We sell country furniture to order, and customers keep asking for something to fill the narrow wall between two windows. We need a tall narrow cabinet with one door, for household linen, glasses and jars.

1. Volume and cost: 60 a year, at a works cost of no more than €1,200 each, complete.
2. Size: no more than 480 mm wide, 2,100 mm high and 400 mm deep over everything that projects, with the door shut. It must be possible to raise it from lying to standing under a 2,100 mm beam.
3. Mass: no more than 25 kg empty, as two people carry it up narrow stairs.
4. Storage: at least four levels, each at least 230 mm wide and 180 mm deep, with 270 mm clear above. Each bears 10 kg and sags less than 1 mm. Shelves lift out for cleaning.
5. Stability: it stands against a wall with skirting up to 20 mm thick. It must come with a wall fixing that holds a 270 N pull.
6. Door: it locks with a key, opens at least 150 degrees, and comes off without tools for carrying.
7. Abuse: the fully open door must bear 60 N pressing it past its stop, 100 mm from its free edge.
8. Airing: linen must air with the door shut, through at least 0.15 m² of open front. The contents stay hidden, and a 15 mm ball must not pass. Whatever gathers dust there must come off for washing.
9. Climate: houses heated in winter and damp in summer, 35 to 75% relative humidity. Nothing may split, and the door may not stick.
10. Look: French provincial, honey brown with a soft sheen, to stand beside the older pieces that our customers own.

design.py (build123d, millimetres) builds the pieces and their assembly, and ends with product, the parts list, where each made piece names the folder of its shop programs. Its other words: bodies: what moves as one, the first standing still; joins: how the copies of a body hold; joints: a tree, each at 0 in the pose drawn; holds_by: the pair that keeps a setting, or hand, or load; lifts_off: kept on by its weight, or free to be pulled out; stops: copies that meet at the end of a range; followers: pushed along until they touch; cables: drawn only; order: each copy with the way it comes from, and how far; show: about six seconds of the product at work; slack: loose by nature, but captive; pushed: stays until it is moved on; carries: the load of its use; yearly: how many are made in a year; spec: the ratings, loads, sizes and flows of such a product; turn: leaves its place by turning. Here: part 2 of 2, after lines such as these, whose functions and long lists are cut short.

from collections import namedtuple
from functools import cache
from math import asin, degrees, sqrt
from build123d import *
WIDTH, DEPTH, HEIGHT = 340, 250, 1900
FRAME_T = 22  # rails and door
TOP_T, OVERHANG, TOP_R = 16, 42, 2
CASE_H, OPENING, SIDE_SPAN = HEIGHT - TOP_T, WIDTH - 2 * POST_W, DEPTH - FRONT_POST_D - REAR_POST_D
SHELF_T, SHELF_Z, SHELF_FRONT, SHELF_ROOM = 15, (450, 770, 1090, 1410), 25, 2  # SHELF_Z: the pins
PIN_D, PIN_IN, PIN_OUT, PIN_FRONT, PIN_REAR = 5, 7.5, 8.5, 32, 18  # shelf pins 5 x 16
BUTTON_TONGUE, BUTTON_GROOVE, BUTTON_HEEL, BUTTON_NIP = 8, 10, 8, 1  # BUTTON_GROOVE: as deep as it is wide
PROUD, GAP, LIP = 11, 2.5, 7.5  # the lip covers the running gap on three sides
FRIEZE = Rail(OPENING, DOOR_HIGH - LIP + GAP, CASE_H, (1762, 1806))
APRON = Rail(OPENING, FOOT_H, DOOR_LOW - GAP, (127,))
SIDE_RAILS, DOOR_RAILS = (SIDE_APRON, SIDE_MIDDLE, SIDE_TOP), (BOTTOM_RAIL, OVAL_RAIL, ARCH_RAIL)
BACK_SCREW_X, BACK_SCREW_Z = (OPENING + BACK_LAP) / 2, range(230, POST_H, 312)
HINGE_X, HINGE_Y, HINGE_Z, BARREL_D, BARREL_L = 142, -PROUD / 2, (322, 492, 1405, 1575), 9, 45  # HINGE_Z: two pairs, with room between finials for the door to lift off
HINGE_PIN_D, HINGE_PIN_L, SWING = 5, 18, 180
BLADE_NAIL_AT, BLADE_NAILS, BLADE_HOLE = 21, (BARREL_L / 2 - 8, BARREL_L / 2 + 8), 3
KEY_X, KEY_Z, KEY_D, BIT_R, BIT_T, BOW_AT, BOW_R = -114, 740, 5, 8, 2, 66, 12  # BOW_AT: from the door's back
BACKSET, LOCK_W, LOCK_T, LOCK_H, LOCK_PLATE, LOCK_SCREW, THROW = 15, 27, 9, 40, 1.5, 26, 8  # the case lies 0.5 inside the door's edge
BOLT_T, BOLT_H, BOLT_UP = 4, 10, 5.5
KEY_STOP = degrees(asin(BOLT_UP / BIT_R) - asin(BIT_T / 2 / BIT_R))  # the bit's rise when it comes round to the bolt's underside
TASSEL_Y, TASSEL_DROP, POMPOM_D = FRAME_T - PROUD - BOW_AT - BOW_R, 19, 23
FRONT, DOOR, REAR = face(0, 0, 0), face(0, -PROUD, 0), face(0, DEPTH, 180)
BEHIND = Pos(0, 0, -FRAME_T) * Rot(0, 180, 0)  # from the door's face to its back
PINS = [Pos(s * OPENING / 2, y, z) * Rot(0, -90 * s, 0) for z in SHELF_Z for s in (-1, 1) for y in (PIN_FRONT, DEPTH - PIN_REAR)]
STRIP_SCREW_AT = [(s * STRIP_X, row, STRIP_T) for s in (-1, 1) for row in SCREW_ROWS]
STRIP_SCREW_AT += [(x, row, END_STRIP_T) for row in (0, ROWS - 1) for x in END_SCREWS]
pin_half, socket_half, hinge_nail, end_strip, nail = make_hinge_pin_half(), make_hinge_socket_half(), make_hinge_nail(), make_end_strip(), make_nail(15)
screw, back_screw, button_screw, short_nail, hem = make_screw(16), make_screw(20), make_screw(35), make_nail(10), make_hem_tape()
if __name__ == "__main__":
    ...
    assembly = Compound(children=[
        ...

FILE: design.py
        *[DOOR * Pos(HINGE_X - BLADE_NAIL_AT, z + dz) * BEHIND * hinge_nail for z in HINGE_Z for dz in BLADE_NAILS],  # Hinge nail
        *[DOOR * Pos(KEY_X, KEY_Z + s * LOCK_SCREW, -LOCK_PLATE) * BEHIND * screw for s in (-1, 1)],  # Screw
    ])


def copies(name, first, last=None):
    return [f"{name}-{k}" for k in range(first, (last or first) + 1)]

def made(material, finish, *names):
    return {name: {"folder": name.lower().replace(" ", "_"), "material": material, "finish": finish} for name in names}


def put(names, way, travel):
    return {"put": [names] if isinstance(names, str) else names, "from": way, "travel": travel}


HONEY, END_GRAIN = "#a8621a cherry", "#74400f cherry"
XP, XM, YP, YM, ZP, ZM = (1, 0, 0), (-1, 0, 0), (0, 1, 0), (0, -1, 0), (0, 0, 1), (0, 0, -1)
FRONT_POSTS, REAR_POSTS, STILES = ("Lock post-1", "Hinge post-1"), ("Left rear post-1", "Right rear post-1"), ("Lock stile-1", "Hinge stile-1")
SIDE_NAMES, CROSS_RAILS = ("Side apron", "Side middle rail", "Side top rail"), ["Front apron-1", "Frieze-1", "Back rail-1", "Top back rail-1"]
DOOR_NAMES = ["Bottom rail-1", "Oval rail-1", "Arch rail-1"]
PEGGED = [p for p in (REAR_POSTS[0], *FRONT_POSTS, REAR_POSTS[1]) for r in SIDE_RAILS for _ in r.pegs]
PEGGED += [p for p in FRONT_POSTS for _ in APRON.pegs + FRIEZE.pegs] + [s for s in STILES for r in DOOR_RAILS for _ in r.pegs]
STRIP_SCREWS = copies("Strip screw", 1, len(STRIP_SCREW_AT))
BANDS = copies("Rod pocket", 1, 2) + copies("Hem tape", 1, 2)
LOCK_NAME = "surface cupboard lock, lever, 27 x 64, backset 15, throw 8, with its bit key"
HINGE_NAME, HINGE_AT = "lift-off fiche hinge (fiche a larder) 9 x 90 with finials, flat mortised blades", [HINGE_X, HINGE_Y, HINGE_Z[0]]
STRAP_NAME = "furniture anti-tip kit, 1000 N: webbing 25 with buckle, two steel loops, wall screws and plugs"


def side_steps(k):
    """One side is glued up and pegged; the panels go in dry."""
    return {"group": f"side {k}", "steps": [
        {"put": [REAR_POSTS[k - 1]]},
        put([f"{n}-{k}" for n in SIDE_NAMES], YM, 40),
        put([f"Tall panel-{k}", f"Short panel-{k}"], YM, 220),
        put(FRONT_POSTS[k - 1], YM, 40),
        put(copies("Peg", 12 * k - 11, 12 * k), (XM, XP)[k - 1], 30),
        put(copies("Panel pin", 4 * k - 3, 4 * k), (XP, XM)[k - 1], 40)]}


product = {
    "name": "Bonnetiere with a netted door",
    "yearly": 60,
    "pieces": {
        **made("cherry", HONEY, "Lock post", "Hinge post", "Left rear post", "Right rear post", *SIDE_NAMES, "Tall panel", "Short panel", "Frieze", "Front apron",
               "Back rail", "Top back rail", "Front cornice", "Left cornice", "Right cornice", "Front top board", "Rear top board", "Button",
               "Lock stile", "Hinge stile", "Arch rail", "Oval rail", "Bottom rail", "Cover strip"),
        **made("plywood", HONEY, "Floor", "Back", "Shelf"),
        **made("fabric", "cream fabric", "Curtain", "Rod pocket", "Hem tape"),
        **made("brass C260", "brass", "Curtain rod", "End strip"),
        **made("brass C260", "#553a18 brass", "Escutcheon"),
        "Peg": {"bought": "wood dowel 6, cherry, plain, chamfered; cut flush", "material": "cherry", "finish": END_GRAIN, "grams": 0.36},
        "Wall strap": {"bought": STRAP_NAME, "material": "fabric", "finish": "black fabric", "grams": 20},
        "Strap loop": {"bought": STRAP_NAME, "material": "mild steel", "finish": "zinc steel", "grams": 13},
        "Rod nut": {"bought": "DIN1587 M3", "material": "brass", "finish": "brass"},
        "Netting": {"bought": "hexagonal wire netting, brass plated, mesh 13, wire 0.7, cut from the roll", "material": "mild steel", "finish": "brass", "grams": 170},
        "Hinge pin half": {"bought": HINGE_NAME, "material": "brass", "finish": "brass", "grams": 44},
        "Hinge socket half": {"bought": HINGE_NAME, "material": "brass", "finish": "brass", "grams": 38},
        "Lock case": {"bought": LOCK_NAME, "material": "mild steel", "finish": "blackened steel", "grams": 45},
        "Lock bolt": {"bought": LOCK_NAME, "material": "brass", "finish": "brass", "grams": 9},
        "Key": {"bought": LOCK_NAME, "material": "brass", "finish": "brass", "grams": 20},
        "Tassel": {"bought": "pompom key tassel", "material": "fabric", "finish": "#ffa514 fabric", "grams": 12},
        "Screw": {"bought": "WOOD 3x16"},
        "Back screw": {"bought": "WOOD 3x20"},
        "Strap screw": {"bought": "WOOD 4x25"},
        "Button screw": {"bought": "WOOD 3x35"},
        **{name: {"bought": f"brass nail 1.2 x {length}, round head 2.4", "material": "brass", "finish": "brass", "grams": grams}
           for name, length, grams in (("Panel pin", 15, 0.153), ("Escutcheon pin", 10, 0.105))},
        "Hinge nail": {"bought": "nail 2.5 x 20, flat head 5.8, steel; nipped blunt from a longer one", "material": "mild steel", "finish": "zinc steel", "grams": 0.93},
        "Strip screw": {"bought": "WOOD 3x16"},
        "Screw eye": {"bought": "screw eye 2 x 8, eye 4, wood thread, zinc plated steel", "material": "zinc steel", "finish": "zinc steel", "grams": 0.64,
                      "threads": [{"male": True, "d": 2, "pitch": -0.9, "from": [0, 0, -5.6], "to": [0, 0, 0]}]},
        "Shelf pin": {"bought": "shelf support pin 5 x 16, steel, 15 kg", "material": "mild steel", "finish": "nickel", "grams": 2.7},
    },
    "bodies": {
        "case": ["Lock post-1"],
        "door": [*STILES, *DOOR_NAMES, *copies("Peg", 31, 40), "Netting-1", *STRIP_SCREWS, *copies("Cover strip", 1, 2), *copies("End strip", 1, 2), *copies("Screw eye", 1, 4),
                 *copies("Curtain rod", 1, 2), *copies("Rod nut", 1, 2), *BANDS, "Curtain-1", "Escutcheon-1", *copies("Escutcheon pin", 1, 4), "Lock case-1",
                 *copies("Hinge socket half", 1, 4), *copies("Hinge nail", 9, 16), *copies("Screw", 1, 2)],
        "bolt": ["Lock bolt-1"],
        "key": ["Key-1"],
        "tassel": ["Tassel-1"],
    },
    "joins": [  # a rail that slides is glued only round its upper peg, and is dry below
        *[[f"{n}-{k + 1}", posts[k], "glue"] for k in (0, 1) for n in SIDE_NAMES for posts in (FRONT_POSTS, REAR_POSTS)],
        *[[r, p, "glue"] for r in CROSS_RAILS[:2] for p in FRONT_POSTS],
        *[[r, p, "glue"] for r in CROSS_RAILS[2:] for p in REAR_POSTS],
        *[[r, s, "glue"] for r in DOOR_NAMES for s in STILES],
        *[[f"Peg-{k + 1}", upright, "glue"] for k, upright in enumerate(PEGGED)],
        ["Front cornice-1", "Frieze-1", "glue"], ["Left cornice-1", "Side top rail-1", "glue"], ["Right cornice-1", "Side top rail-2", "glue"],
        ["Front cornice-1", "Left cornice-1", "glue"], ["Front cornice-1", "Right cornice-1", "glue"],
        ["Front top board-1", "Rear top board-1", "glue"], ["Front top board-1", "Frieze-1", "glue"], ["Front top board-1", "Front cornice-1", "glue"],
        *[[f"Shelf-{k // 4 + 1}", f"Shelf pin-{k + 1}", "rests"] for k in range(len(PINS))],
        *[[p, "Curtain-1", "sew"] for p in BANDS],
    ],

    "joints": [
        {"name": "door", "type": "hinge", "on": "case", "moves": "door", "at": HINGE_AT, "axis": ZP, "range": [0, SWING], "lifts_off": True, "holds_by": "hand"},
        {"name": "key", "type": "hinge", "on": "door", "moves": "key", "at": [KEY_X, 0, KEY_Z], "axis": YM, "range": [-180 - KEY_STOP, 360 + KEY_STOP]},  # at -90 and 270 it also draws out
        {"name": "tassel", "type": "ball", "on": "door", "moves": "tassel", "at": [KEY_X, TASSEL_Y, KEY_Z - TASSEL_DROP], "axis": ZP, "slack": True},  # it hangs from the key, and doesn't turn with it
        {"name": "bolt", "type": "slide", "on": "door", "moves": "bolt", "at": [KEY_X, FRAME_T - PROUD + LOCK_T / 2, KEY_Z + BOLT_UP + BOLT_H / 2], "axis": XM, "range": [0, THROW],
         "holds_by": ["Lock bolt-1", "Lock case-1"]},  # by the lock's own lever and spring
    ],
    "stops": [{"joint": "door", "at": 0, "between": ["Lock stile-1", "Lock post-1"]}, {"joint": "door", "at": SWING, "between": ["Hinge stile-1", "Hinge post-1"]}],
    "followers": [{"joint": "bolt", "between": ["Lock bolt-1", "Key-1"], "pushed": True}],
    "cables": [{"d": 2.5, "finish": "cream fabric", "through": [["door", [KEY_X, TASSEL_Y, KEY_Z], ZM], ["tassel", [KEY_X, TASSEL_Y, KEY_Z - TASSEL_DROP - 10], ZM]]}],  # the cord is looped through the key's bow, not fixed to the door

    "order": [
        side_steps(1), side_steps(2),
        {"put": ["@side 1"]},
        put(CROSS_RAILS, XP, 40),
        put("Floor-1", XP, 320),
        put("@side 2", XP, 40),
        put(copies("Peg", 25, 30), YM, 30),
        {"group": "top", "steps": [{"put": ["Front top board-1"]}, put("Rear top board-1", YP, 30)]},
        put("@top", ZP, 30),
        {"put": copies("Button", 1, 2), "path": [[0, -BUTTON_GROOVE, 0], [0, 0, -150], [0, 120, 0]]},
        {"put": copies("Button screw", 1, 2), "path": [[0, 0, -200], [0, -260, 0]]},
        put("Front cornice-1", YM, 50), put("Left cornice-1", XM, 50), put("Right cornice-1", XP, 50),  # cramped up against the top
        put("Back-1", YP, 30), put(copies("Back screw", 1, 2 * len(BACK_SCREW_Z)), YP, 30),
        put(["Wall strap-1", *copies("Strap loop", 1, 2)], YP, 20), put(copies("Strap screw", 1, 2), YP, 35),
        put([f"Shelf pin-{k + 1}" for k in range(len(PINS)) if k % 4 < 2], XP, 20),
        put([f"Shelf pin-{k + 1}" for k in range(len(PINS)) if k % 4 > 1], XM, 20),
        *[{"put": [f"Shelf-{k + 1}"], "turn": {"at": [SHELF_ROOM - OPENING / 2, 0, z + PIN_D / 2 + SHELF_T], "axis": YM, "angle": 40}, "path": [[30, 0, 20], [0, -280, 0]]} for k, z in enumerate(SHELF_Z)],
        put(copies("Hinge pin half", 1, 4), YM, 40), put(copies("Hinge nail", 1, 8), XM, 25),
        {"group": "door", "steps": [
            {"put": ["Lock stile-1"]},
            put(DOOR_NAMES, XP, 40),
            put("Hinge stile-1", XP, 40),
            put(copies("Peg", 31, 40), YM, 30),
            put("Netting-1", YP, 20),
            put(copies("Cover strip", 1, 2) + copies("End strip", 1, 2), YP, 20), put(STRIP_SCREWS, YP, 25),
            put(["Lock case-1", "Lock bolt-1"], YP, 20), put(copies("Screw", 1, 2), YP, 25),
            put(copies("Hinge socket half", 1, 4), XP, 30), put(copies("Hinge nail", 9, 16), YP, 25),
            put(copies("Screw eye", 1, 4), YP, 20),
            {"group": "curtain", "steps": [{"put": ["Curtain-1"]}, put("Hem tape-1", XM, 20), put("Hem tape-2", XP, 20), put("Rod pocket-1", ZM, 20), put("Rod pocket-2", ZP, 20)]},
            put("@curtain", YP, 30), put(copies("Curtain rod", 1, 2), XM, 270), put(copies("Rod nut", 1, 2), XP, 15),
            put("Escutcheon-1", YM, 20), put(copies("Escutcheon pin", 1, 4), YM, 25)]},
        {"put": ["@door"], "turn": {"at": HINGE_AT, "axis": ZP, "angle": 100}, "path": [[0, 0, HINGE_PIN_L + 4], [0, -100, 0]]},
        {"put": ["Key-1"], "turn": {"at": [KEY_X, 0, KEY_Z], "axis": YM, "angle": -90}, "from": YM, "travel": 50},
        put("Tassel-1", YM, 50),
    ],
    "show": [{"move": {"door": 120}, "seconds": 2.2}, {"move": {"door": 0}, "seconds": 1.8}, {"move": {"key": 180}, "seconds": 1}, {"move": {"key": 0}, "seconds": 1}],
    "carries": [{"on": [board], "newtons": 100} for board in ("Floor-1", *copies("Shelf", 1, len(SHELF_Z)))],
    "spec": {"size": [WIDTH + 2 * OVERHANG, None, HEIGHT],
             "loads": [{"on": "Strap loop-1", "newtons": 270, "way": YP}],  # the wall strap's pull, when it stops the case tipping
             "work": [{"drive": "key", "by": "finger", "out": "bolt", "travel": THROW}]},
}
